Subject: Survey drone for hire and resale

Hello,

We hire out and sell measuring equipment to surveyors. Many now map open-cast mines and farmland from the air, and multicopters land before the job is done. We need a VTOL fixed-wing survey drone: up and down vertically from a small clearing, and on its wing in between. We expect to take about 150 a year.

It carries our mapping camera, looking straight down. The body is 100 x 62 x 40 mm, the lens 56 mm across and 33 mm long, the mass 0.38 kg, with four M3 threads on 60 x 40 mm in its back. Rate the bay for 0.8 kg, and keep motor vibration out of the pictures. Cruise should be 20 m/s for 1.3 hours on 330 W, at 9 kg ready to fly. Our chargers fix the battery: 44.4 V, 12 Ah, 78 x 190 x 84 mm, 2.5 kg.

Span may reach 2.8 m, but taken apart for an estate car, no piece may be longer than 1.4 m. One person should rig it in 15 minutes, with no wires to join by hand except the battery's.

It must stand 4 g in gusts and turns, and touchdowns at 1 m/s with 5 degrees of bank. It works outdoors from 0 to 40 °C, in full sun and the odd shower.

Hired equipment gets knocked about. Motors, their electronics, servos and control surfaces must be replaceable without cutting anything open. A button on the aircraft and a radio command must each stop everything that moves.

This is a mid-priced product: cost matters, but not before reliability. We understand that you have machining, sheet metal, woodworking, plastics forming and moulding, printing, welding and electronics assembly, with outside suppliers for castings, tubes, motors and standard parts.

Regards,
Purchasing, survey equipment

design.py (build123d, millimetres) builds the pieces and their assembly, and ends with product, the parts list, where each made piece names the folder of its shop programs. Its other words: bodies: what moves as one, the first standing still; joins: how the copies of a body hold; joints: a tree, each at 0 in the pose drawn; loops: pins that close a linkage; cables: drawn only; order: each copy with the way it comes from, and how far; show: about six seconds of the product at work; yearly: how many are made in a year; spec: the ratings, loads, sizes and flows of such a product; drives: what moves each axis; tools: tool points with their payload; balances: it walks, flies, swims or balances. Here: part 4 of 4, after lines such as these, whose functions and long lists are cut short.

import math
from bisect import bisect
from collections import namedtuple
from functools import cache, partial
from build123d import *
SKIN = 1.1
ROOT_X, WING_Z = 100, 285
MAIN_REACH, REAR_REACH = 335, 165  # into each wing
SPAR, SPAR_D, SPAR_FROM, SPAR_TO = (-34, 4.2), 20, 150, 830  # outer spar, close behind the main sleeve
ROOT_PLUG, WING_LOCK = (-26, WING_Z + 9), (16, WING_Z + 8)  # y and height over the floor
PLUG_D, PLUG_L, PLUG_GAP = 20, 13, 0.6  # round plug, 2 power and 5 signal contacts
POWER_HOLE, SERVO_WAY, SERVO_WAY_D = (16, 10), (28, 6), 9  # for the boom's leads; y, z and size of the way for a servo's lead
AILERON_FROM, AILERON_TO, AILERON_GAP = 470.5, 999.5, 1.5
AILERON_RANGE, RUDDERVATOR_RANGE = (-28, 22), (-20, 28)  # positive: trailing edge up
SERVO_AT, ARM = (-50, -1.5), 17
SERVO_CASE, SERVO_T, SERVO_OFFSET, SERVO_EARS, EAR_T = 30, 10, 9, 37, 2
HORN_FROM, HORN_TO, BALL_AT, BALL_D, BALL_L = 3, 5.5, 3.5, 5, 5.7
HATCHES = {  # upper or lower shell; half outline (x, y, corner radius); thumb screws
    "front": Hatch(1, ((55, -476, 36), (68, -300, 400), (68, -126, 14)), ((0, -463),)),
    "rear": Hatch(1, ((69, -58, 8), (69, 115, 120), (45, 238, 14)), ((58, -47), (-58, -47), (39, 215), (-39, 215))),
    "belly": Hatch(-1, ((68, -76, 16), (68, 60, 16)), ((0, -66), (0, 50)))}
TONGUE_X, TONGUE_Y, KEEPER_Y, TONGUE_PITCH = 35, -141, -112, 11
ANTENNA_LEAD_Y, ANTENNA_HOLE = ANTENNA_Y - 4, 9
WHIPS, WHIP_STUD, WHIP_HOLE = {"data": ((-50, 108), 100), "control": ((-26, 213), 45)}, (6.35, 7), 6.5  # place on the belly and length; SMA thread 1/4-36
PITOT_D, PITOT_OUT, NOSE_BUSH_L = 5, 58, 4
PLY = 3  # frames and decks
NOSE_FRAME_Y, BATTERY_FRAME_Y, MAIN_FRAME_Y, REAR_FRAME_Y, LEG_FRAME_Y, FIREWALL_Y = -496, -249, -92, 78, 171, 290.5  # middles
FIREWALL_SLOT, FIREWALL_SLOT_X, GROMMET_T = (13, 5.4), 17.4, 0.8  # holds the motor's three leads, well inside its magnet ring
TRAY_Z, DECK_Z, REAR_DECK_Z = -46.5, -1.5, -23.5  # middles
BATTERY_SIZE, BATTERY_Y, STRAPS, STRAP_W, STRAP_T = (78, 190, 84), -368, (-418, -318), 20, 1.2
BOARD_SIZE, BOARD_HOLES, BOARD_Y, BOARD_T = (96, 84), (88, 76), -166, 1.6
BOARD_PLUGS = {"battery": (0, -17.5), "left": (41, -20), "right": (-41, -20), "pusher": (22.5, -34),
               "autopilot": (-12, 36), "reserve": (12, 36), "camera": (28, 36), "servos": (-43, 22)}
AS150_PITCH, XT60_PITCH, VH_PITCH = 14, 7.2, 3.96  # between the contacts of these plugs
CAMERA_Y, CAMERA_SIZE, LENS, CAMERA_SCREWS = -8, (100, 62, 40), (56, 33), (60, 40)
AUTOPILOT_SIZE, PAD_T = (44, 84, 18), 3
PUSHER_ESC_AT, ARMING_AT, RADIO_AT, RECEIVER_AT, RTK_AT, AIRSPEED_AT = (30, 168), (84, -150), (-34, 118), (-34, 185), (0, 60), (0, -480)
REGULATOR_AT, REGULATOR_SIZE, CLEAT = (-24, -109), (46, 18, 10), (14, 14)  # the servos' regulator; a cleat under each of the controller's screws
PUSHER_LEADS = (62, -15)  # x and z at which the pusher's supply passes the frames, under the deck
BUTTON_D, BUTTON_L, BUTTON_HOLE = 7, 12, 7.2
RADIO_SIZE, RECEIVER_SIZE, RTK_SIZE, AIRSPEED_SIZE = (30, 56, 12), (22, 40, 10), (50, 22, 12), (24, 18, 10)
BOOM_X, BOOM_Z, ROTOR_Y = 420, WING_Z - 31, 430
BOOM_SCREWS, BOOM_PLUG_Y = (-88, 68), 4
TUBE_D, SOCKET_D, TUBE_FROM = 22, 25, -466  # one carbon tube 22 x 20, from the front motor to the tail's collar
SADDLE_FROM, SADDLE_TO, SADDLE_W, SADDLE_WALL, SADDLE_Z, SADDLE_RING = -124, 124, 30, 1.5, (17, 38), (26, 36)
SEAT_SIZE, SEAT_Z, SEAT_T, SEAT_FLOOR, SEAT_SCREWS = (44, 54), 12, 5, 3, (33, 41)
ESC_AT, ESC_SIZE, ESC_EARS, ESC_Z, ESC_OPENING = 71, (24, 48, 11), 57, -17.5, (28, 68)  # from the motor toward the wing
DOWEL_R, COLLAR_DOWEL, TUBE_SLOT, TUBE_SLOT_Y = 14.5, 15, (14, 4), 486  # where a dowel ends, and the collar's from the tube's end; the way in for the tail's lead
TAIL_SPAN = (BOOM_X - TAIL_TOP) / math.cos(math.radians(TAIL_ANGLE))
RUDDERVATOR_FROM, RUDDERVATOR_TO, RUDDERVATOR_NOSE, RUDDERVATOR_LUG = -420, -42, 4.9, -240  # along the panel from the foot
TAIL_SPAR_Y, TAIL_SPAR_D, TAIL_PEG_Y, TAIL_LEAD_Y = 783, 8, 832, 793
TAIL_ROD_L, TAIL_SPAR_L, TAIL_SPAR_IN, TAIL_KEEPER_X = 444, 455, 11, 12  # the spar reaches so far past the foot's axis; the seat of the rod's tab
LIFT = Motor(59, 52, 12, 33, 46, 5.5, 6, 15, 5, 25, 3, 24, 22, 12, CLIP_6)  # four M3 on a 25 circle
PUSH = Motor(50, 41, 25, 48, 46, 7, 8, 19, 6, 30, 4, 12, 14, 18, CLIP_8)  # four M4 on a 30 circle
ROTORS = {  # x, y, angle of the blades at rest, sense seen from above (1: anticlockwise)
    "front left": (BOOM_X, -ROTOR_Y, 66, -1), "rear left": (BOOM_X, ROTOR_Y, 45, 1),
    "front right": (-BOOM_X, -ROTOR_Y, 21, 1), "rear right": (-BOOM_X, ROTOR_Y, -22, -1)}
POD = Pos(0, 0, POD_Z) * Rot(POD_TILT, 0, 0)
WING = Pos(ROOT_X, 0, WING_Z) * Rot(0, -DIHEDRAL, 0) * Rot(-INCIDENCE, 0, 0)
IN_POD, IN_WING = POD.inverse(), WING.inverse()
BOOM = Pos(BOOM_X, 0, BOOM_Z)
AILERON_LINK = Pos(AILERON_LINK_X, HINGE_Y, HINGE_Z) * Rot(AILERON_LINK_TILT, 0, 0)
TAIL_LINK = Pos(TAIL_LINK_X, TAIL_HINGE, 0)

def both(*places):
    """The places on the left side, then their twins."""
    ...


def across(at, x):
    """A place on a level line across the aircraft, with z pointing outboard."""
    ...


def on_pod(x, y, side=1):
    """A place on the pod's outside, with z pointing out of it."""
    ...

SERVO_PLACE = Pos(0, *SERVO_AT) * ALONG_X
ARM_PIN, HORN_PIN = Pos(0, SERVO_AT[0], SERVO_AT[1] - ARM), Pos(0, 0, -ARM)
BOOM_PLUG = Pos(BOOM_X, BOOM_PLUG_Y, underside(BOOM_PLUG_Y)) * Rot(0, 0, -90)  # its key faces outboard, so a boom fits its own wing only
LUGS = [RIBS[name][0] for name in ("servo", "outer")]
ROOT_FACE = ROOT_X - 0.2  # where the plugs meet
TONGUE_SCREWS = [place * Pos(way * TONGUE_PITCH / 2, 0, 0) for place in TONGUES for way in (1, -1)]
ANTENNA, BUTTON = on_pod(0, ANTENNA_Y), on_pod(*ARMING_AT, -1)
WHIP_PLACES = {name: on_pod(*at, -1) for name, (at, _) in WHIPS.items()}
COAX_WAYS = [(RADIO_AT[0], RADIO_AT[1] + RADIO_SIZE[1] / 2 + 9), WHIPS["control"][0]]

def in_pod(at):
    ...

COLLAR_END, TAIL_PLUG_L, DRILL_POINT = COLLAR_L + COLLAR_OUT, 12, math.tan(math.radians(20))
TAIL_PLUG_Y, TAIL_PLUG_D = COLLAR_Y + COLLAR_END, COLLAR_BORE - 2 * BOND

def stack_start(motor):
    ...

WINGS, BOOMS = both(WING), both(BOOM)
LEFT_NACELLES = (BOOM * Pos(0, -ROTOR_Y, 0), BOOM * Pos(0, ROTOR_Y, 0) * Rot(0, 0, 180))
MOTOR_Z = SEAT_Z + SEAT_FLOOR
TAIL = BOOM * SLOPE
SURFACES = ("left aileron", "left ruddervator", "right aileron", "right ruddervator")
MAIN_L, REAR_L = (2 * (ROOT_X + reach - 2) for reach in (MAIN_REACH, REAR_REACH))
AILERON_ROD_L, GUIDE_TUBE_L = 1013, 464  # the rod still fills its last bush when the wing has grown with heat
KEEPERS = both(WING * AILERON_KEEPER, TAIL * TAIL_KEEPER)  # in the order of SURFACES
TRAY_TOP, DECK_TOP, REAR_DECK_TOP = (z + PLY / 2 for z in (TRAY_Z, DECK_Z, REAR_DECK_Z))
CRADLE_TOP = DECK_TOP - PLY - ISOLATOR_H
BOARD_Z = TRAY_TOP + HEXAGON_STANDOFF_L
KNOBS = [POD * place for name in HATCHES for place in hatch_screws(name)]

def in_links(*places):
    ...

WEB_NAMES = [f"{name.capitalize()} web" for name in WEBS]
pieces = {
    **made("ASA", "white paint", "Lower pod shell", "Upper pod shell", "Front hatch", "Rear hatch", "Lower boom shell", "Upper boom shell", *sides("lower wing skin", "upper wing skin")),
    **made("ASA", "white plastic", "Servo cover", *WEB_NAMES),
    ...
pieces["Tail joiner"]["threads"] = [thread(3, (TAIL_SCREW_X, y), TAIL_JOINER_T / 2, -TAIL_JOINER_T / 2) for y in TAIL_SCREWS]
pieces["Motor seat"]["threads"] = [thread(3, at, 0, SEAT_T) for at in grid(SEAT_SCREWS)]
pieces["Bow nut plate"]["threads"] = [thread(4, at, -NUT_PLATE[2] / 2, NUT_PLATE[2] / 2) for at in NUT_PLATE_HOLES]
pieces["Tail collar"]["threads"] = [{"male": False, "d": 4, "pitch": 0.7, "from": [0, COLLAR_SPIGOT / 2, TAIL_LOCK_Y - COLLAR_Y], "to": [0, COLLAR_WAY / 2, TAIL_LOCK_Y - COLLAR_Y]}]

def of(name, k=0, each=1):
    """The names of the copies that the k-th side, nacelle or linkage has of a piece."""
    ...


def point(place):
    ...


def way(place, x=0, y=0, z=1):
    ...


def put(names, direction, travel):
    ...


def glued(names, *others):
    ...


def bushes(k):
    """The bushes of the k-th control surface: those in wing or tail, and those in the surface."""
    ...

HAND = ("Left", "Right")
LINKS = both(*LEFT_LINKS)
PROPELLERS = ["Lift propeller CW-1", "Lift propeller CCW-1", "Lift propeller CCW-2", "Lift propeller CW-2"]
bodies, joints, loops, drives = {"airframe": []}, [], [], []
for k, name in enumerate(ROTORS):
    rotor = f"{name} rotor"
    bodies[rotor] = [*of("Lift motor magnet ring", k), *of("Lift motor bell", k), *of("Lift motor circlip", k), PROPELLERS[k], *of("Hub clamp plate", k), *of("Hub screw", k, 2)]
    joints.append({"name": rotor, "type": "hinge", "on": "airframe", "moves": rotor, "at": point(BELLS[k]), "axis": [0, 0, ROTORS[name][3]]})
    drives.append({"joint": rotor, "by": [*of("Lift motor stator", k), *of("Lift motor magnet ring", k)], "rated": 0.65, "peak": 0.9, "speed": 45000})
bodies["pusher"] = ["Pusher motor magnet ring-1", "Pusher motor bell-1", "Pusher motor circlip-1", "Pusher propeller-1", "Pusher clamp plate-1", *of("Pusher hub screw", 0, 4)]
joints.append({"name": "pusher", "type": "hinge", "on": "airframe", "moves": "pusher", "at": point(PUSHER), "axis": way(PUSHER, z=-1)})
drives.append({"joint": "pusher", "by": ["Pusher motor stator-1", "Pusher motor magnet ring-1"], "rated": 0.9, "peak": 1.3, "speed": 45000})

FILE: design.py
for k, name in enumerate(SURFACES):
    link, travel = LINKS[k], list(RUDDERVATOR_RANGE if k % 2 else AILERON_RANGE)
    arm, rod, axis = f"{name} servo", f"{name} rod", way(link, 1, 0, 0)
    on_arm, on_horn = ([f"{part}-{2 * k + end}" for part in ("Link ball", "Link screw", "Link nut")] for end in (1, 2))
    arm_ball, horn_ball = (in_links(pin * Pos(HORN_TO + BALL_AT, 0, 0))[k] for pin in (ARM_PIN, HORN_PIN))
    bodies |= {name: [f"{name.capitalize()}-1", *on_horn, *bushes(k)[1], *([] if k % 2 else [f"{name.capitalize()} tip-1"])], arm: [*of("Servo output", k), *on_arm], rod: of("Pushrod", k)}
    joints += [{"name": arm, "type": "hinge", "on": "airframe", "moves": arm, "at": point(link * SERVO_PLACE), "axis": axis, "range": travel},
               {"name": name, "type": "hinge", "on": "airframe", "moves": name, "at": point(link), "axis": axis, "range": travel},
               {"name": rod, "type": "hinge", "on": arm, "moves": rod, "at": point(arm_ball), "axis": axis}]
    loops.append({"between": [rod, name], "at": point(horn_ball), "axis": axis})
    drives.append({"joint": arm, "by": [*of("Servo case", k), *of("Servo output", k)], "rated": 0.4, "peak": 0.8, "speed": 400})

# The glue is a toughened methacrylate; nylon is primed for it. The wing's skins are closed in their forming tools, over the wetted tape.
# Sleeves, bushes and plugs are bonded with joiners, hinge rods, booms and tail fitted in a jig, so that their play is taken up in the glue.
# ASA and nylon grow with heat and carbon does not: each spar and sleeve is bonded at one place, and is waxed to slide in its other ribs; a boom's shells are bonded to its saddle only.
# Screws and plain nuts of motors, seats, propellers, linkages, bows, board and camera take medium thread locker.
POD_SHELLS, PLY_RIBS = ("Lower pod shell-1", "Upper pod shell-1"), ("Inner rib", "Middle rib", "Servo rib", "Outer rib", "End rib")
joins = [
    *glued(["Upper pod shell-1", "Belly rim-1", "Front leg block-1", "Rear leg block-1"], "Lower pod shell-1"),
    *glued(["Nose frame-1", "Battery frame-1", "Main frame-1", "Rear frame-1", "Leg frame-1", "Firewall-1", "Nose bush-1", *of("Pod seam strip", 0, 2)], *POD_SHELLS),
    *glued(["Front rim-1", "Rear rim-1", "GNSS antenna-1", "Left root fairing-1", "Right root fairing-1"], "Upper pod shell-1"),
    *[[f"{end} hatch seal-1", f"{end} rim-1", "glue"] for end in ("Front", "Rear")],
    *glued(["Battery tray-1"], "Nose frame-1", "Battery frame-1", "Main frame-1", *of("Battery stop", 0, 2), "Airspeed sensor-1", "Servo regulator-1"),
    *glued(["Avionics deck-1", *of("Side plate", 0, 2)], "Main frame-1", "Rear frame-1"),
    *glued(["Avionics deck-1"], *of("Side plate", 0, 2), "Damping pad-1", "RTK receiver-1", *of("Camera catch", 0, 2)),
    *glued(["Rear deck-1"], "Rear frame-1", "Leg frame-1", "Firewall-1", "Data radio-1", "Control receiver-1", *of("Controller cleat", 0, 2)),
    *glued(["Main pod sleeve-1", "Rear pod sleeve-1"], *of("Side plate", 0, 2), "Left root fairing-1", "Right root fairing-1"),
    *glued(["Pitot tube-1"], "Nose bush-1", "Nose frame-1"),
    *glued(["Front leg block-1"], "Battery frame-1", "Main frame-1", "Battery tray-1", *of("Bow nut plate", 0, 2)),
    *glued(["Rear leg block-1"], "Rear frame-1", "Leg frame-1", "Rear deck-1", *of("Bow nut plate", 1, 2)),
    ["Autopilot-1", "Damping pad-1", "glue"], ["Camera window-1", "Camera hatch-1", "glue"], ["Firewall grommet-1", "Firewall-1", "glue"], ["Tail joiner-1", "Right tail top-1", "glue"],
    *[[ball, held, "snap"] for ball in of("Camera isolator", 0, 4) for held in ("Camera cradle-1", "Avionics deck-1")],
    *[[strap, held, "tie"] for strap in of("Battery strap", 0, 2) for held in ("Battery-1", "Battery tray-1")],
    *[[insert, f"{host}-1", "press"] for insert, host in zip(of("Hatch insert", 0, 7), ["Front rim", *["Rear rim"] * 4, *["Belly rim"] * 2])]]
for k, hand in enumerate(HAND):
    skins, shells = (f"{hand} lower wing skin-1", f"{hand} upper wing skin-1"), (*of("Lower boom shell", k), *of("Upper boom shell", k))
    inner, middle, servo, outer, end = (of(rib, k)[0] for rib in PLY_RIBS)
    root, hardpoint, saddle, foot, panel, aileron, tip, flap = (f"{hand} {name}-1" for name in ("root rib", "boom rib", "saddle", "tail foot", "tail panel", "aileron", "aileron tip", "ruddervator"))
    front, rear, collar, spar = (of(name, k)[0] for name in ("Front nacelle frame", "Rear nacelle frame", "Tail collar", "Boom tube"))
    webs = [of(name, k)[0] for name in WEB_NAMES]
    joins += [
        [*skins, "glue"], [*shells, "glue"],
        *glued([root, hardpoint, inner, middle, servo, outer, end, *of("Tip rib", k), *webs, f"{hand} nose tape-1"], *skins),
        *glued(webs[:3], inner), *glued(webs[3:], middle, servo), *glued(webs[5:], outer),
        *glued([f"{hand} servo well-1"], skins[0], servo),
        *glued([*of("Wing spar", k), *of("Boom socket", k), *of("Boom bush", k, 2)], hardpoint),
        *glued([*of("Main wing sleeve", k), *of("Rear wing sleeve", k), *of("Root plug", k)], root), *glued(of("Rod guide tube", k), root, middle),
        *glued(of("Root socket", k), f"{hand} root fairing-1"), [*of("Lock insert", k), root, "press"],
        *[[bush, host, "glue"] for bush, host in zip(of("Aileron bush", k, 7), (servo, outer, end, aileron, aileron, aileron, tip))], [aileron, tip, "glue"],
        *[[bush, host, "glue"] for bush, host in zip(of("Ruddervator bush", k, 6), (foot, panel, panel, flap, flap, flap))],
        *[[*of(rod, k), keeper, "glue"] for rod, keeper in zip(("Aileron hinge rod", "Tail hinge rod"), of("Rod keeper", k, 2))],
        *glued([saddle, *of("Boom end ring", k), *of("Boom seam strip", k, 2)], *shells), *glued(of("Boom plug", k), saddle),
        *[[insert, saddle, "press"] for insert in of("Saddle insert", k, 2)],
        *glued([front, saddle, rear, collar], spar), *[[dowel, host, "glue"] for dowel, host in zip(of("Boom dowel", k, 4), (front, saddle, rear, collar))],
        *glued(of("Seat spacer", 2 * k, 4), front), *glued(of("Seat spacer", 2 * k + 1, 4), rear), *glued(of("Tail socket", k), collar),
        *glued([*of("Tail spar", k), *of("Tail plug", k)], foot), *glued([foot, f"{hand} tail top-1"], panel)]

ABOVE, BELOW, AFT, AHEAD = [0, 0, 1], [0, 0, -1], [0, 1, 0], [0, -1, 0]
POD_UP, POD_DOWN, POD_AFT, POD_AHEAD = way(POD), way(POD, z=-1), way(POD, 0, 1, 0), way(POD, 0, -1, 0)


def servo_steps(k):
    link, out = LINKS[k], 1 if k < 2 else -1
    down, outboard, inboard = way(link, z=-1), way(link, out, 0, 0), way(link, -out, 0, 0)
    return [put([*of("Servo case", k), *of("Servo output", k)], down, 30), put(of("Servo screw", k, 2), down, 25),
            put(of("Servo cover", k), down, 30), put(of("Cover screw", k, 2), down, 20),
            put([*of("Pushrod", k), *of("Link ball", k, 2)], down, 30), put(of("Link screw", k, 2), outboard, 14), put(of("Link nut", k, 2), inboard, 5)]


def rod_steps(k):
    rod = of("Tail hinge rod" if k % 2 else "Aileron hinge rod", k // 2)
    return [{"put": rod}, put(of("Rod keeper", k), way(KEEPERS[k]), 10)]


def hinge_steps(k, aft):
    """A control surface goes in from behind, and its rod through it; both come out again the same way."""
    out = way(KEEPERS[k])
    return [put([f"@{SURFACES[k]}"], aft, 70), put([f"@{SURFACES[k]} hinge rod"], out, (TAIL_ROD_L if k % 2 else AILERON_ROD_L) + 10), put(of("Keeper screw", k), out, 20)]


def wing_steps(k):
    """The joiners are pushed home in the left wing, whose plugged sleeves are their stop."""
    hand, out = HAND[k], 1 - 2 * k
    up, inboard, to_root = way(WINGS[k]), [-out, 0, 0], way(WINGS[k], -out, 0, 0)
    return [{"put": [f"{hand} lower wing skin-1"]}, put([f"{hand} nose tape-1"], up, 60),
            put([*(of(rib, k)[0] for rib in PLY_RIBS), *of("Tip rib", k), f"{hand} boom rib-1"], up, 60), put([f"{hand} servo well-1"], up, 60),
            put([of(name, k)[0] for name in WEB_NAMES], up, 60), put(bushes(2 * k)[0], to_root, 5),
            put(of("Wing spar", k), to_root, SPAR_TO + 10), put([*of("Main wing sleeve", k), *of("Rear wing sleeve", k)], inboard, MAIN_REACH + 10),
            put([f"{hand} root rib-1"], inboard, 30), put([*of("Lock insert", k), *of("Root plug", k)], inboard, 30), put(of("Rod guide tube", k), to_root, GUIDE_TUBE_L + 10),
            put([f"{hand} upper wing skin-1"], up, 60), put(of("Boom bush", k, 2), ABOVE, 50), put(of("Boom socket", k), BELOW, 30),
            *hinge_steps(2 * k, way(WINGS[k], 0, 1, 0)), *servo_steps(2 * k), *([] if k else [put(["Main joiner-1", "Rear joiner-1"], inboard, MAIN_REACH + 10)])]


def aileron_steps(k):
    outboard, inboard, (*inner, outer) = way(WINGS[k], 1 - 2 * k, 0, 0), way(WINGS[k], 2 * k - 1, 0, 0), bushes(2 * k)[1]
    return [{"put": [f"{HAND[k]} aileron-1"]}, put(inner, inboard, LUGS[1] - AILERON_FROM), put([f"{HAND[k]} aileron tip-1"], outboard, 10), put([outer], outboard, 10)]


def ruddervator_steps(k):
    return [{"put": [f"{HAND[k]} ruddervator-1"]}, put(bushes(2 * k + 1)[1], way(KEEPERS[2 * k + 1]), RUDDERVATOR_TO - RUDDERVATOR_FROM + 10)]


def lift_motor_steps(k):
    motor = [*of("Lift motor base", k), *of("Lift motor stator", k), *of("Lift motor bearing", k, 2), *of("Lift motor magnet ring", k), *of("Lift motor bell", k), *of("Lift motor circlip", k)]
    return [{"put": of("Motor seat", k)}, put(motor, ABOVE, 20), put(of("Lift motor screw", k, 4), BELOW, 20)]


def boom_steps(k):
    return [{"put": of("Boom tube", k)}, put([f"{HAND[k]} saddle-1"], AHEAD, SADDLE_TO - TUBE_FROM + 10), put([*of("Saddle insert", k, 2), *of("Boom plug", k)], ABOVE, 30),
            put(of("Front nacelle frame", k), AHEAD, 160), put(of("Rear nacelle frame", k), AFT, 380), put(of("Boom end ring", k), AFT, 120),
            put(of("Tail collar", k), AFT, 40), put(of("Boom dowel", k, 4), BELOW, 20), put(of("Tail socket", k), AFT, 20), put(of("Seat spacer", k, 8), ABOVE, 20),
            put(of("Lower boom shell", k), BELOW, 50), put(of("Boom seam strip", k, 2), ABOVE, 50), put(of("Upper boom shell", k), ABOVE, 60),
            *[put([f"@{name} motor"], ABOVE, 50) for name in list(ROTORS)[2 * k:2 * k + 2]], put(of("Seat washer", k, 8), BELOW, 40), put(of("Seat screw", k, 8), BELOW, 50),
            put(of("Motor controller", k, 2), BELOW, 30), put(of("Controller screw", k, 4), BELOW, 30)]


def tail_steps(k):
    hand, knee, (*lower, upper) = HAND[k], way(both(TAIL)[k], 2 * k - 1, 0, 0), bushes(2 * k + 1)[0]
    return [{"put": [f"{hand} tail foot-1"]}, put(of("Tail spar", k), knee, 100), put([f"{hand} tail panel-1"], knee, TAIL_SPAN), put(of("Tail plug", k), AHEAD, 60),
            put(lower, knee, 5), put([upper], way(KEEPERS[2 * k + 1]), 5), put([f"{hand} tail top-1"], knee, 30), *([put(["Tail joiner-1"], [1, 0, 0], 40)] if k else []),
            *hinge_steps(2 * k + 1, AFT), *servo_steps(2 * k + 1)]


def knob_steps(name, first, last):
    return [put([f"{name}-{i + 1}"], way(KNOBS[i]), 20) for i in range(first, last)]


HATCH_SEAM = POD * on_pod(TONGUE_X, HATCHES["front"].corners[-1][1]) * Pos(0, 0, -SKIN)
order = [
    {"group": "cradle", "steps": [{"put": ["Camera cradle-1"]}, put(of("Camera isolator", 0, 4), POD_UP, 20)]},
    {"group": "chassis", "steps": [
        {"put": ["Battery tray-1"]}, put(of("Battery stop", 0, 2), POD_UP, 10), put(["Battery frame-1"], POD_DOWN, 100), put(["Nose frame-1"], POD_AHEAD, 20), put(["Main frame-1"], POD_AFT, 20),
        put(["Avionics deck-1"], POD_AFT, 20), put(of("Side plate", 0, 2), POD_AFT, 180), put(["Rear frame-1"], POD_AFT, 20),
        put(["Rear deck-1"], POD_AFT, 20), put(["Leg frame-1", *of("Controller cleat", 0, 2)], POD_DOWN, 60), put(["Firewall-1"], POD_AFT, 20), put(["Firewall grommet-1"], POD_AHEAD, 20),
        put(["@cradle"], POD_DOWN, 100), put(of("Camera catch", 0, 2), POD_DOWN, 30),
        put(of("Board standoff", 0, 4), POD_UP, 120), put(of("Board screw", 1, 4), POD_DOWN, 60), put(["Power board-1"], POD_UP, 120), put(of("Board screw", 0, 4), POD_UP, 120),
        put(["Damping pad-1", "RTK receiver-1", "Data radio-1", "Control receiver-1", "Airspeed sensor-1", "Servo regulator-1"], POD_UP, 120), put(["Autopilot-1"], POD_UP, 120)]},
    {"group": "pod top", "steps": [
        {"put": ["Upper pod shell-1"]}, put(["Front rim-1", "Rear rim-1"], POD_DOWN, 90), put(of("Rim screw", 0, 4), way(POD * on_pod(0, KEEPER_Y)), 20),
        *knob_steps("Hatch insert", 0, 5), put(["GNSS antenna-1", "Front hatch seal-1", "Rear hatch seal-1"], POD_UP, 40)]},
    {"group": "front hatch", "steps": [
        {"put": ["Front hatch-1"]}, put(of("Hatch tongue", 0, 2), POD_DOWN, 50), *[put([f"Tongue screw-{i + 1}"], way(POD * place), 20) for i, place in enumerate(TONGUE_SCREWS)]]},
    {"group": "camera hatch", "steps": [{"put": ["Camera hatch-1"]}, put(["Camera window-1"], POD_UP, 30)]},
    *[{"group": f"{name} motor", "steps": lift_motor_steps(k)} for k, name in enumerate(ROTORS)],
    *[{"group": f"{name} hinge rod", "steps": rod_steps(k)} for k, name in enumerate(SURFACES)],
    *[{"group": f"{hand.lower()} {name}", "steps": steps(k)}
      for name, steps in (("aileron", aileron_steps), ("ruddervator", ruddervator_steps), ("wing", wing_steps), ("boom", boom_steps), ("tail", tail_steps)) for k, hand in enumerate(HAND)],
    {"group": "tail", "steps": [{"put": ["@right tail"]}, put(["@left tail"], [1, 0, 0], 30), put(of("Tail screw", 0, 2), ABOVE, 20)]},
    {"put": ["Lower pod shell-1"]},
    put(["Belly rim-1", "Front leg block-1", "Rear leg block-1"], POD_UP, 130), *knob_steps("Hatch insert", 5, 7), put(of("Bow nut plate", 0, 4), POD_UP, 20),
    put(["Arming and stop button-1"], way(POD * BUTTON), 20), put(["Button nut-1"], way(POD * BUTTON, z=-1), 20),
    *[step for k, (name, place) in enumerate(WHIP_PLACES.items()) for step in (put([f"{name.capitalize()} antenna-1"], way(POD * place), 20), put(of("Antenna nut", k), way(POD * place, z=-1), 15))],
    put(["@chassis"], POD_UP, 120), put(of("Pod seam strip", 0, 2), POD_UP, 100), put(["@pod top"], POD_UP, 100),
    put(["Nose bush-1"], POD_AHEAD, 20), put(["Pitot tube-1"], POD_AHEAD, 120),
    put(["Main pod sleeve-1", "Rear pod sleeve-1"], [1, 0, 0], 2 * ROOT_X + 10),
    put(["Left root fairing-1"], [1, 0, 0], 50), put(["Right root fairing-1"], [-1, 0, 0], 50), put(["Root socket-1"], [1, 0, 0], 30), put(["Root socket-2"], [-1, 0, 0], 30),
    # Pusher motor, its controller and the camera go into the finished pod, and are changed the same way: their screws are reached through the rear hatch.
    put(["Pusher motor base-1", "Pusher motor stator-1", *of("Pusher motor bearing", 0, 2), "Pusher motor magnet ring-1", "Pusher motor bell-1", "Pusher motor circlip-1"], POD_AFT, 30),
    {"put": of("Pusher motor screw", 0, 4), "path": [[90 * v for v in POD_AHEAD], [80 * v for v in POD_UP]]},
    put(["Motor controller-5"], POD_UP, 90), put(of("Deck screw", 0, 2), POD_UP, 90),
    put(["Camera-1"], POD_DOWN, 100), put(of("Camera screw", 0, 4), POD_UP, 100),
    put(["@camera hatch"], POD_DOWN, 40), *knob_steps("Hatch thumb screw", 5, 7),
    put(["Front landing bow-1", "Rear landing bow-1"], BELOW, 30), put(of("Bow screw", 0, 8), BELOW, 40),
    put(["@left wing"], [1, 0, 0], MAIN_L / 2 + ROOT_X + 10), {"put": ["Wing thumb screw-1"], "path": [[-50, 0, 0], [0, 0, 80]]},
    put(["@right wing"], [-1, 0, 0], MAIN_REACH + 10), {"put": ["Wing thumb screw-2"], "path": [[50, 0, 0], [0, 0, 80]]},
    put(["@left boom"], BELOW, 60), put(["@right boom"], BELOW, 60), put(of("Boom screw", 0, 4), ABOVE, 60),
    put(["@tail"], AFT, 60), put(of("Tail thumb screw", 0, 2), BELOW, 20),
    put(PROPELLERS, ABOVE, 20), put(of("Hub clamp plate", 0, 4), ABOVE, 20), put(of("Hub screw", 0, 8), ABOVE, 25),
    put(["Pusher propeller-1"], POD_AFT, 40), put(["Pusher clamp plate-1"], POD_AFT, 20), put(of("Pusher hub screw", 0, 4), POD_AFT, 35),
    {"put": ["Battery-1"], "path": [[(PLY + 1) * v for v in POD_UP], [30 * v for v in POD_AFT], [150 * v for v in POD_UP]]}, {"put": of("Battery strap", 0, 2), "in_place": "threaded"},
    put(["Rear hatch-1"], POD_UP, 40), *knob_steps("Hatch thumb screw", 1, 5),
    {"put": ["@front hatch"], "turn": {"at": point(HATCH_SEAM), "axis": [1, 0, 0], "angle": -6}, "path": [[0, -11, 0], [0, 0, 60]]}, *knob_steps("Hatch thumb screw", 0, 1)]


# ---------------------------------------------------------------- the product: cables
def lead(d, colour, place, *corners):
    """A cable in straight runs from corner to corner, with bends of 3.5 diameters' radius."""
    points = [(place * Pos(corner)).position for corner in corners]
    runs = [(b - a).normalized() for a, b in zip(points, points[1:])]
    through = [(points[0], runs[0])]
    for corner, before, after in zip(points[1:], runs, runs[1:]):
        back = 3.5 * d * math.tan(math.radians(before.get_angle(after)) / 2)
        through += [(corner - before * back, before), (corner + after * back, after)]
    through.append((points[-1], runs[-1]))
    return {"d": d, "finish": f"{colour} rubber", "through": [["airframe", [round(v, 2) for v in p], [round(v, 4) for v in run]] for p, run in through]}


def with_twins(leads):
    """These cables, and the same on the right side."""
    return leads + [{**cable, "through": [[body, *([-x, y, z] for x, y, z in pair)] for body, *pair in cable["through"]]} for cable in leads]


def board_pad(name, dx=0, dy=0):
    return BOARD_PLUGS[name][0] + dx, BOARD_Y + BOARD_PLUGS[name][1] + dy, BOARD_Z + BOARD_T


def risen(at, z):
    return at[0], at[1], z


POLES, PHASES = (("red", 1), ("black", -1)), (("yellow", -1), ("blue", 0), ("orange", 1))
SERVO_CORES = (("brown", -1.3), ("red", 0), ("orange", 1.3))
SIGNAL, COAX, LOOM_Z = 2.5, 1.8, 14  # a signal cable, a coaxial lead, and the height at which the loom passes the frames
PILOT_FRONT, PILOT_BACK, PILOT_TOP = CAMERA_Y - AUTOPILOT_SIZE[1] / 2, CAMERA_Y + AUTOPILOT_SIZE[1] / 2, DECK_TOP + PAD_T + AUTOPILOT_SIZE[2]
SOCKET_BACK, (SOCKET_Y, SOCKET_Z) = ROOT_FACE - PLUG_L, in_pod(ROOT_PLUG)
ESC_FRONT, ESC_BACK, ESC_LEADS_Z = PUSHER_ESC_AT[1] - ESC_SIZE[1] / 2, PUSHER_ESC_AT[1] + ESC_SIZE[1] / 2, REAR_DECK_TOP + ESC_SIZE[2] / 2 + 0.4
PLUG_BACK, SOCKET_TOP = (tuple((IN_WING * place).position) for place in (across(ROOT_PLUG, ROOT_FACE + PLUG_L), BOOM_PLUG * Pos(0, 0, PLUG_L)))
PLUG_BOTTOM = BOOM_PLUG.position.Z - BOOM_Z - PLUG_L
SERVO_LEAD = Pos(-SERVO_CASE, *SERVO_AT)
UPPER_RUN, LOWER_RUN = (16.2, 2.7), (18.8, -0.3)  # x and z at which two leads run beside a boom's tube


def behind(place, *depths):
    return [tuple((place * Pos(0, 0, -depth)).position) for depth in depths]

def pod_leads():
    battery_back, mouth_z, firewall_back = BATTERY_Y + BATTERY_SIZE[1] / 2, BOARD_Z + BOARD_T + 6, FIREWALL_Y + PLY / 2
    (run_x, run_z), (esc_x, _), regulator_top = PUSHER_LEADS, PUSHER_ESC_AT, TRAY_TOP + REGULATOR_SIZE[2]
    leads = []
    for colour, pole in POLES:
        x, pad, side = -pole * AS150_PITCH / 2, board_pad("pusher", dx=pole * XT60_PITCH / 2), 2.3 * pole
        feed, out_x = board_pad("servos", dx=pole * VH_PITCH / 2), -6.2 + 1.3 * pole
        leads += [
            lead(6, colour, POD, (x, battery_back, 17), (x, battery_back + 23, 17), (x, battery_back + 23, mouth_z), risen(board_pad("battery", x), mouth_z)),
            lead(4, colour, POD, pad, risen(pad, 6), (32 + side, -160, 6), (run_x + side, -112, run_z - 1), (run_x + side, REAR_FRAME_Y + 6, run_z),
                 *[(esc_x + 6 + side, y, ESC_LEADS_Z) for y in (ESC_FRONT - 14, ESC_FRONT)]),
            lead(1.8, colour, POD, feed, risen(feed, -14), (feed[0], REGULATOR_AT[1], -14), (feed[0], REGULATOR_AT[1], regulator_top)),
            lead(2.4, colour, POD, (out_x, REGULATOR_AT[1], regulator_top), (out_x, REGULATOR_AT[1], LOOM_Z), (out_x, PILOT_FRONT, LOOM_Z))]
    for colour, k in PHASES:
        z = 3.7 * k
        leads.append(lead(3.6, colour, POD, *[(esc_x + 6, y, ESC_LEADS_Z + z) for y in (ESC_BACK, ESC_BACK + 16)],
                          *[(FIREWALL_SLOT_X, y, z) for y in (FIREWALL_Y - 16, firewall_back + stack_start(PUSH) - 2)]))
    for name, d in (("autopilot", 4), ("reserve", 3.5)):
        leads.append(lead(d, "black", POD, board_pad(name), risen(board_pad(name), LOOM_Z), (BOARD_PLUGS[name][0], PILOT_FRONT, LOOM_Z)))
    radio, receiver = (RADIO_AT[0], RADIO_AT[1] - 17, REAR_DECK_TOP + RADIO_SIZE[2]), (RECEIVER_AT[0], RECEIVER_AT[1] - 12, REAR_DECK_TOP + RECEIVER_SIZE[2])
    sensor_z, pitot_y, camera_front, aerial_z = TRAY_TOP + AIRSPEED_SIZE[2], NOSE_FRAME_Y + 12, CAMERA_Y - CAMERA_SIZE[1] / 2, ANTENNA.position.Z + 0.2
    for (x, y), start, place in zip(COAX_WAYS, (RADIO_AT[1] + RADIO_SIZE[1] / 2, RECEIVER_AT[1] + RECEIVER_SIZE[1] / 2), WHIP_PLACES.values()):
        leads.append(lead(COAX, "brown", POD, (x, start, ESC_LEADS_Z), (x, y, ESC_LEADS_Z), (x, y, REAR_DECK_Z - 8), *behind(place, WHIP_STUD[1] + 8, WHIP_STUD[1])))
    for colour, dx in SERVO_CORES:
        leads.append(lead(1.2, colour, POD, *[(dx - 8, y, LOOM_Z) for y in (PILOT_BACK, 86)], *[(receiver[0] + dx, receiver[1], z) for z in (LOOM_Z, receiver[2])]))
    leads.append(lead(COAX, "brown", POD, (-2, ANTENNA_LEAD_Y, aerial_z), (-2, ANTENNA_LEAD_Y, 40), (-30, -85, 24), (-37, -60, 7), (-37, RTK_AT[1], 7), (-RTK_SIZE[0] / 2, RTK_AT[1], 7)))
    return leads + [lead(SIGNAL, colour, POD, *corners) for colour, *corners in (
        ("white", (16, PILOT_BACK, LOOM_Z), (16, 86, LOOM_Z), *[(esc_x - 7, y, ESC_LEADS_Z) for y in (ESC_FRONT - 14, ESC_FRONT)]),  # pusher's controller
        ("grey", (-16, PILOT_BACK, LOOM_Z), (-16, 86, LOOM_Z), risen(radio, LOOM_Z), radio),
        ("red", (18, PILOT_FRONT, 9), (18, -72, 9), (18, -72, -26), (62, -104, -26), *behind(BUTTON, BUTTON_L + 14, BUTTON_L)),  # stop button
        ("grey", (0, PILOT_FRONT, 10), (0, -72, 10), (0, -72, -35), (0, camera_front, -35)),  # camera's trigger
        ("black", board_pad("camera"), risen(board_pad("camera"), -20), (BOARD_PLUGS["camera"][0], camera_front, -20)),  # and its supply
        ("grey", (0, PILOT_BACK, 7), (0, RTK_AT[1] - RTK_SIZE[1] / 2, 7)),
        ("grey", (1.5, ANTENNA_LEAD_Y, aerial_z), (1.5, ANTENNA_LEAD_Y, 17), (1.5, PILOT_FRONT, 17)),  # compass
        ("grey", (5, PILOT_FRONT + 6, PILOT_TOP), (5, PILOT_FRONT + 6, 30.5), (5, -130, 29), (48, -215, 29), (48, -440, -10), (46, AIRSPEED_AT[1], -18), (30, AIRSPEED_AT[1], sensor_z - 5), (AIRSPEED_SIZE[0] / 2, AIRSPEED_AT[1], sensor_z - 5)),
        ("clear", (0, pitot_y, 0), (0, pitot_y + 9, 0), (0, pitot_y + 9, sensor_z)),  # hoses for total and static pressure
        ("clear", (PITOT_D / 2, pitot_y - 3, 0), (14, pitot_y - 3, 0), (14, pitot_y - 3, -12), (7, pitot_y, -26), (7, pitot_y, sensor_z)))]


def left_leads():
    (px, py, pz), (sx, sy, sz) = PLUG_BACK, SOCKET_TOP
    aileron_servo, tail_servo = (tuple((link * SERVO_LEAD).position) for link in (AILERON_LINK, TAIL_LINK))
    leads = []
    for colour, pole in POLES:
        pad, y, z = board_pad("left", dy=-pole * XT60_PITCH / 2), 2.2 * pole - 2.5, -2.2 * pole
        leads += [
            lead(4, colour, POD, pad, risen(pad, 18 - z), (71, -112, 18 - z), (71, -58, 18 - z), (71, SOCKET_Y - 2.5, SOCKET_Z - z), (SOCKET_BACK, SOCKET_Y - 2.5, SOCKET_Z - z)),
            lead(4, colour, WING, (px, py + y, pz), (26, py + y, pz), (74, sy + y, pz), (190, sy + y, pz), (270, sy + y, sz + 14.5), (sx, sy + y, sz + 14.5), (sx, sy + y, sz))]
    leads += [
        lead(3, "white", POD, (14, SOCKET_Y + 4.5, PILOT_TOP), (14, SOCKET_Y + 4.5, SOCKET_Z), (SOCKET_BACK, SOCKET_Y + 4.5, SOCKET_Z)),
        lead(3, "white", WING, (px, py + 4.5, pz - 2), (25, py + 4.5, pz - 2), (73, sy + 4.5, pz - 2), (190, sy + 4.5, pz - 2), (270, sy + 4.5, sz + 12), (sx, sy + 4.5, sz + 12), (sx, sy + 4.5, sz))]
    (ax, ay, az), (tx, ty, tz), (upper_x, upper_z), plug_y = aileron_servo, tail_servo, UPPER_RUN, BOOM_PLUG_Y + 5.4
    for colour, z in SERVO_CORES:
        leads += [
            lead(1.2, colour, BOOM, (4 + z, plug_y, PLUG_BOTTOM), *[(upper_x, y, upper_z + z) for y in (plug_y, ROTOR_Y - 65)], *[(24, ROTOR_Y + y, z) for y in (-40, 38)],
                 *[(0, y, z) for y in (TUBE_SLOT_Y + 14, TAIL_PLUG_Y - TAIL_PLUG_L)]),
            lead(1.2, colour, WING, *[(x, py + 4.5, pz + 2.5 + z) for x in (px, 28)], (100, SERVO_WAY[0], pz + 2.5 + z),
                 *[(x, SERVO_WAY[0], SERVO_WAY[1] + z) for x in (145, 480)], (ax - 25, ay, az + z), (ax, ay, az + z)),
            lead(1.2, colour, TAIL, *[(0, TAIL_PLUG_Y + TAIL_PLUG_L + more, z) for more in (0, 5)], *[(0, y, z + 8) for y in (TAIL_SPAR_Y - 7, TAIL_LEAD_Y)],
                 (-11, TAIL_LEAD_Y, z), (tx - 18, TAIL_LEAD_Y, z), (tx - 18, ty, tz + z), (tx, ty, tz + z))]
    for nacelle, end in zip(LEFT_NACELLES, (-1, 1)):
        plug_y = ROTOR_Y - end * BOOM_PLUG_Y  # the boom's plug, seen from this motor
        for d, colour, side, (x, z), start, stop in ((3.5, "red", 1, UPPER_RUN, 4.6, 8), (3.5, "black", 1, LOWER_RUN, 1, 17), (SIGNAL, "white", -1, LOWER_RUN, 2.4, 17)):
            leads.append(lead(d, colour, nacelle, (4 * side, plug_y - start, PLUG_BOTTOM), (x * side, plug_y - start, z), (x * side, ESC_AT + stop + 30, z), (10 * side, ESC_AT + stop, ESC_Z)))
        for colour, k in PHASES:
            x, y, z = SEAT_SIZE[0] / 2, 3.1 * k, 3.1 * k - 8
            leads.append(lead(3, colour, nacelle, (x, y, MOTOR_Z + stack_start(LIFT) - 2), (x, y, z), (x, 45 + 5 * k, z), (10, 60 + 6 * k, ESC_Z)))
    return leads


# Rails
#   44.4 V: 12S battery with its protection board and 125 A fuse, 8 AWG and AS150U (150 A peak) to the power board; 36 A in hover, 8 A in cruise,
#     4 x 20 + 28 = 108 A for seconds with all five motors at their peak. On the board each wing and the pusher has a 40 A fuse of its own.
#   5 V 3 A: fused step-down converter on the power board, to the autopilot, which feeds RTK receiver, compass, radio, control receiver and airspeed sensor; 1.3 A.
#   5 V 3 A reserve: second fused converter, to the camera (1 A) and to the autopilot's second input, which takes over if the first rail fails.
#   6 V 10 A: servo regulator on a 3 A fuse of the board, to the autopilot's servo rail; four stalled servos take 7 A.
#     Its 44.4 V plug is a VH (10 A), which fits none of the 5 V XH sockets; the servos' current returns through its minus.
# Drives
#   Four lift motors, 20 A each: a 40 A controller beside each, three phase leads; XT60 and 12 AWG through the root and boom plugs (45 A), then 14 AWG; autopilot outputs 1 to 4.
#   Pusher motor, 28 A: a 40 A controller on the rear deck, three phase leads; XT60 and 12 AWG; output 5.
#   Two aileron servos (root plug) and two ruddervator servos (root, boom and tail plugs), 6 V and 1.75 A each; outputs 6 to 9. Each lead has 80 of slack behind its well.
#   A root plug's five signal contacts are 6 V, two controllers and two servos; the servos return through its minus contact.
#   Each controller's current limit is set to its motor's rating, which a full battery would otherwise exceed.
#   The motors are sensorless and have no brakes; each servo has its own potentiometer.
# Inputs of the autopilot
#   Battery volts and shunt current from the power board; RTK receiver with its antenna; airspeed sensor with two hoses from the pitot tube.
#   The compass sits in the antenna on top of the pod, 80 or more from every power lead.
#   Data radio and control receiver, each with a coaxial lead to its whip under the belly.
#   The stop button, on the left of the belly, is its safety switch, and cuts all nine outputs; the control receiver's motor stop does the same from afar.
cables = pod_leads() + with_twins(left_leads())
product = {
    "name": "Twin-boom VTOL fixed-wing survey drone",
    "yearly": 150,
    "pieces": pieces, "bodies": bodies, "joins": joins, "joints": joints, "loops": loops, "drives": drives, "order": order, "cables": cables,
    "balances": True,
    "tools": [{"on": "Camera-1", "at": point(POD * Pos(0, CAMERA_Y, CRADLE_TOP - PLY)), "payload_kg": 0.8}],  # the bay's rated load, of which this camera is 0.38
    "show": [
        {"move": {"left aileron servo": 22, "right aileron servo": -28, "left ruddervator servo": 28, "right ruddervator servo": 28}, "seconds": 0.8},
        {"move": {"left aileron servo": -28, "right aileron servo": 22, "left ruddervator servo": -20, "right ruddervator servo": -20}, "seconds": 1},
        {"move": {f"{name} servo": 0 for name in SURFACES}, "seconds": 0.6},
        {"move": {f"{name} rotor": 1440 for name in ROTORS}, "seconds": 1.6, "steady": True},
        {"move": {**{f"{name} rotor": 2520 for name in ROTORS}, "pusher": 1080}, "seconds": 1.2, "steady": True},
        {"move": {"pusher": 2160, "left ruddervator servo": 15, "right ruddervator servo": -15}, "seconds": 1.2, "steady": True}],
    # The centre of mass lies 15 ahead of the rotors' middle, and a tenth of the mean chord ahead of the neutral point.
    "spec": {"grams": 9000, "size": [2500, None, None], "volts": 44.4, "watts": 330, "run_hours": 1.3, "use": "outdoor",
             "loads": [*[{"on": seat, "newtons": 45, "way": ABOVE} for seat in of("Motor seat", 0, 2)], {"on": "Firewall-1", "newtons": 45, "way": POD_AHEAD},
                       {"on": "Wing spar-1", "newtons": 105, "way": ABOVE, "at": point(WING * across(SPAR, 680))},  # the outer wing's lift at 4 g
                       *[{"on": f"{hand} tail foot-1", "newtons": 27, "way": BELOW} for hand in HAND]]},  # full ruddervator at 25 m/s
}
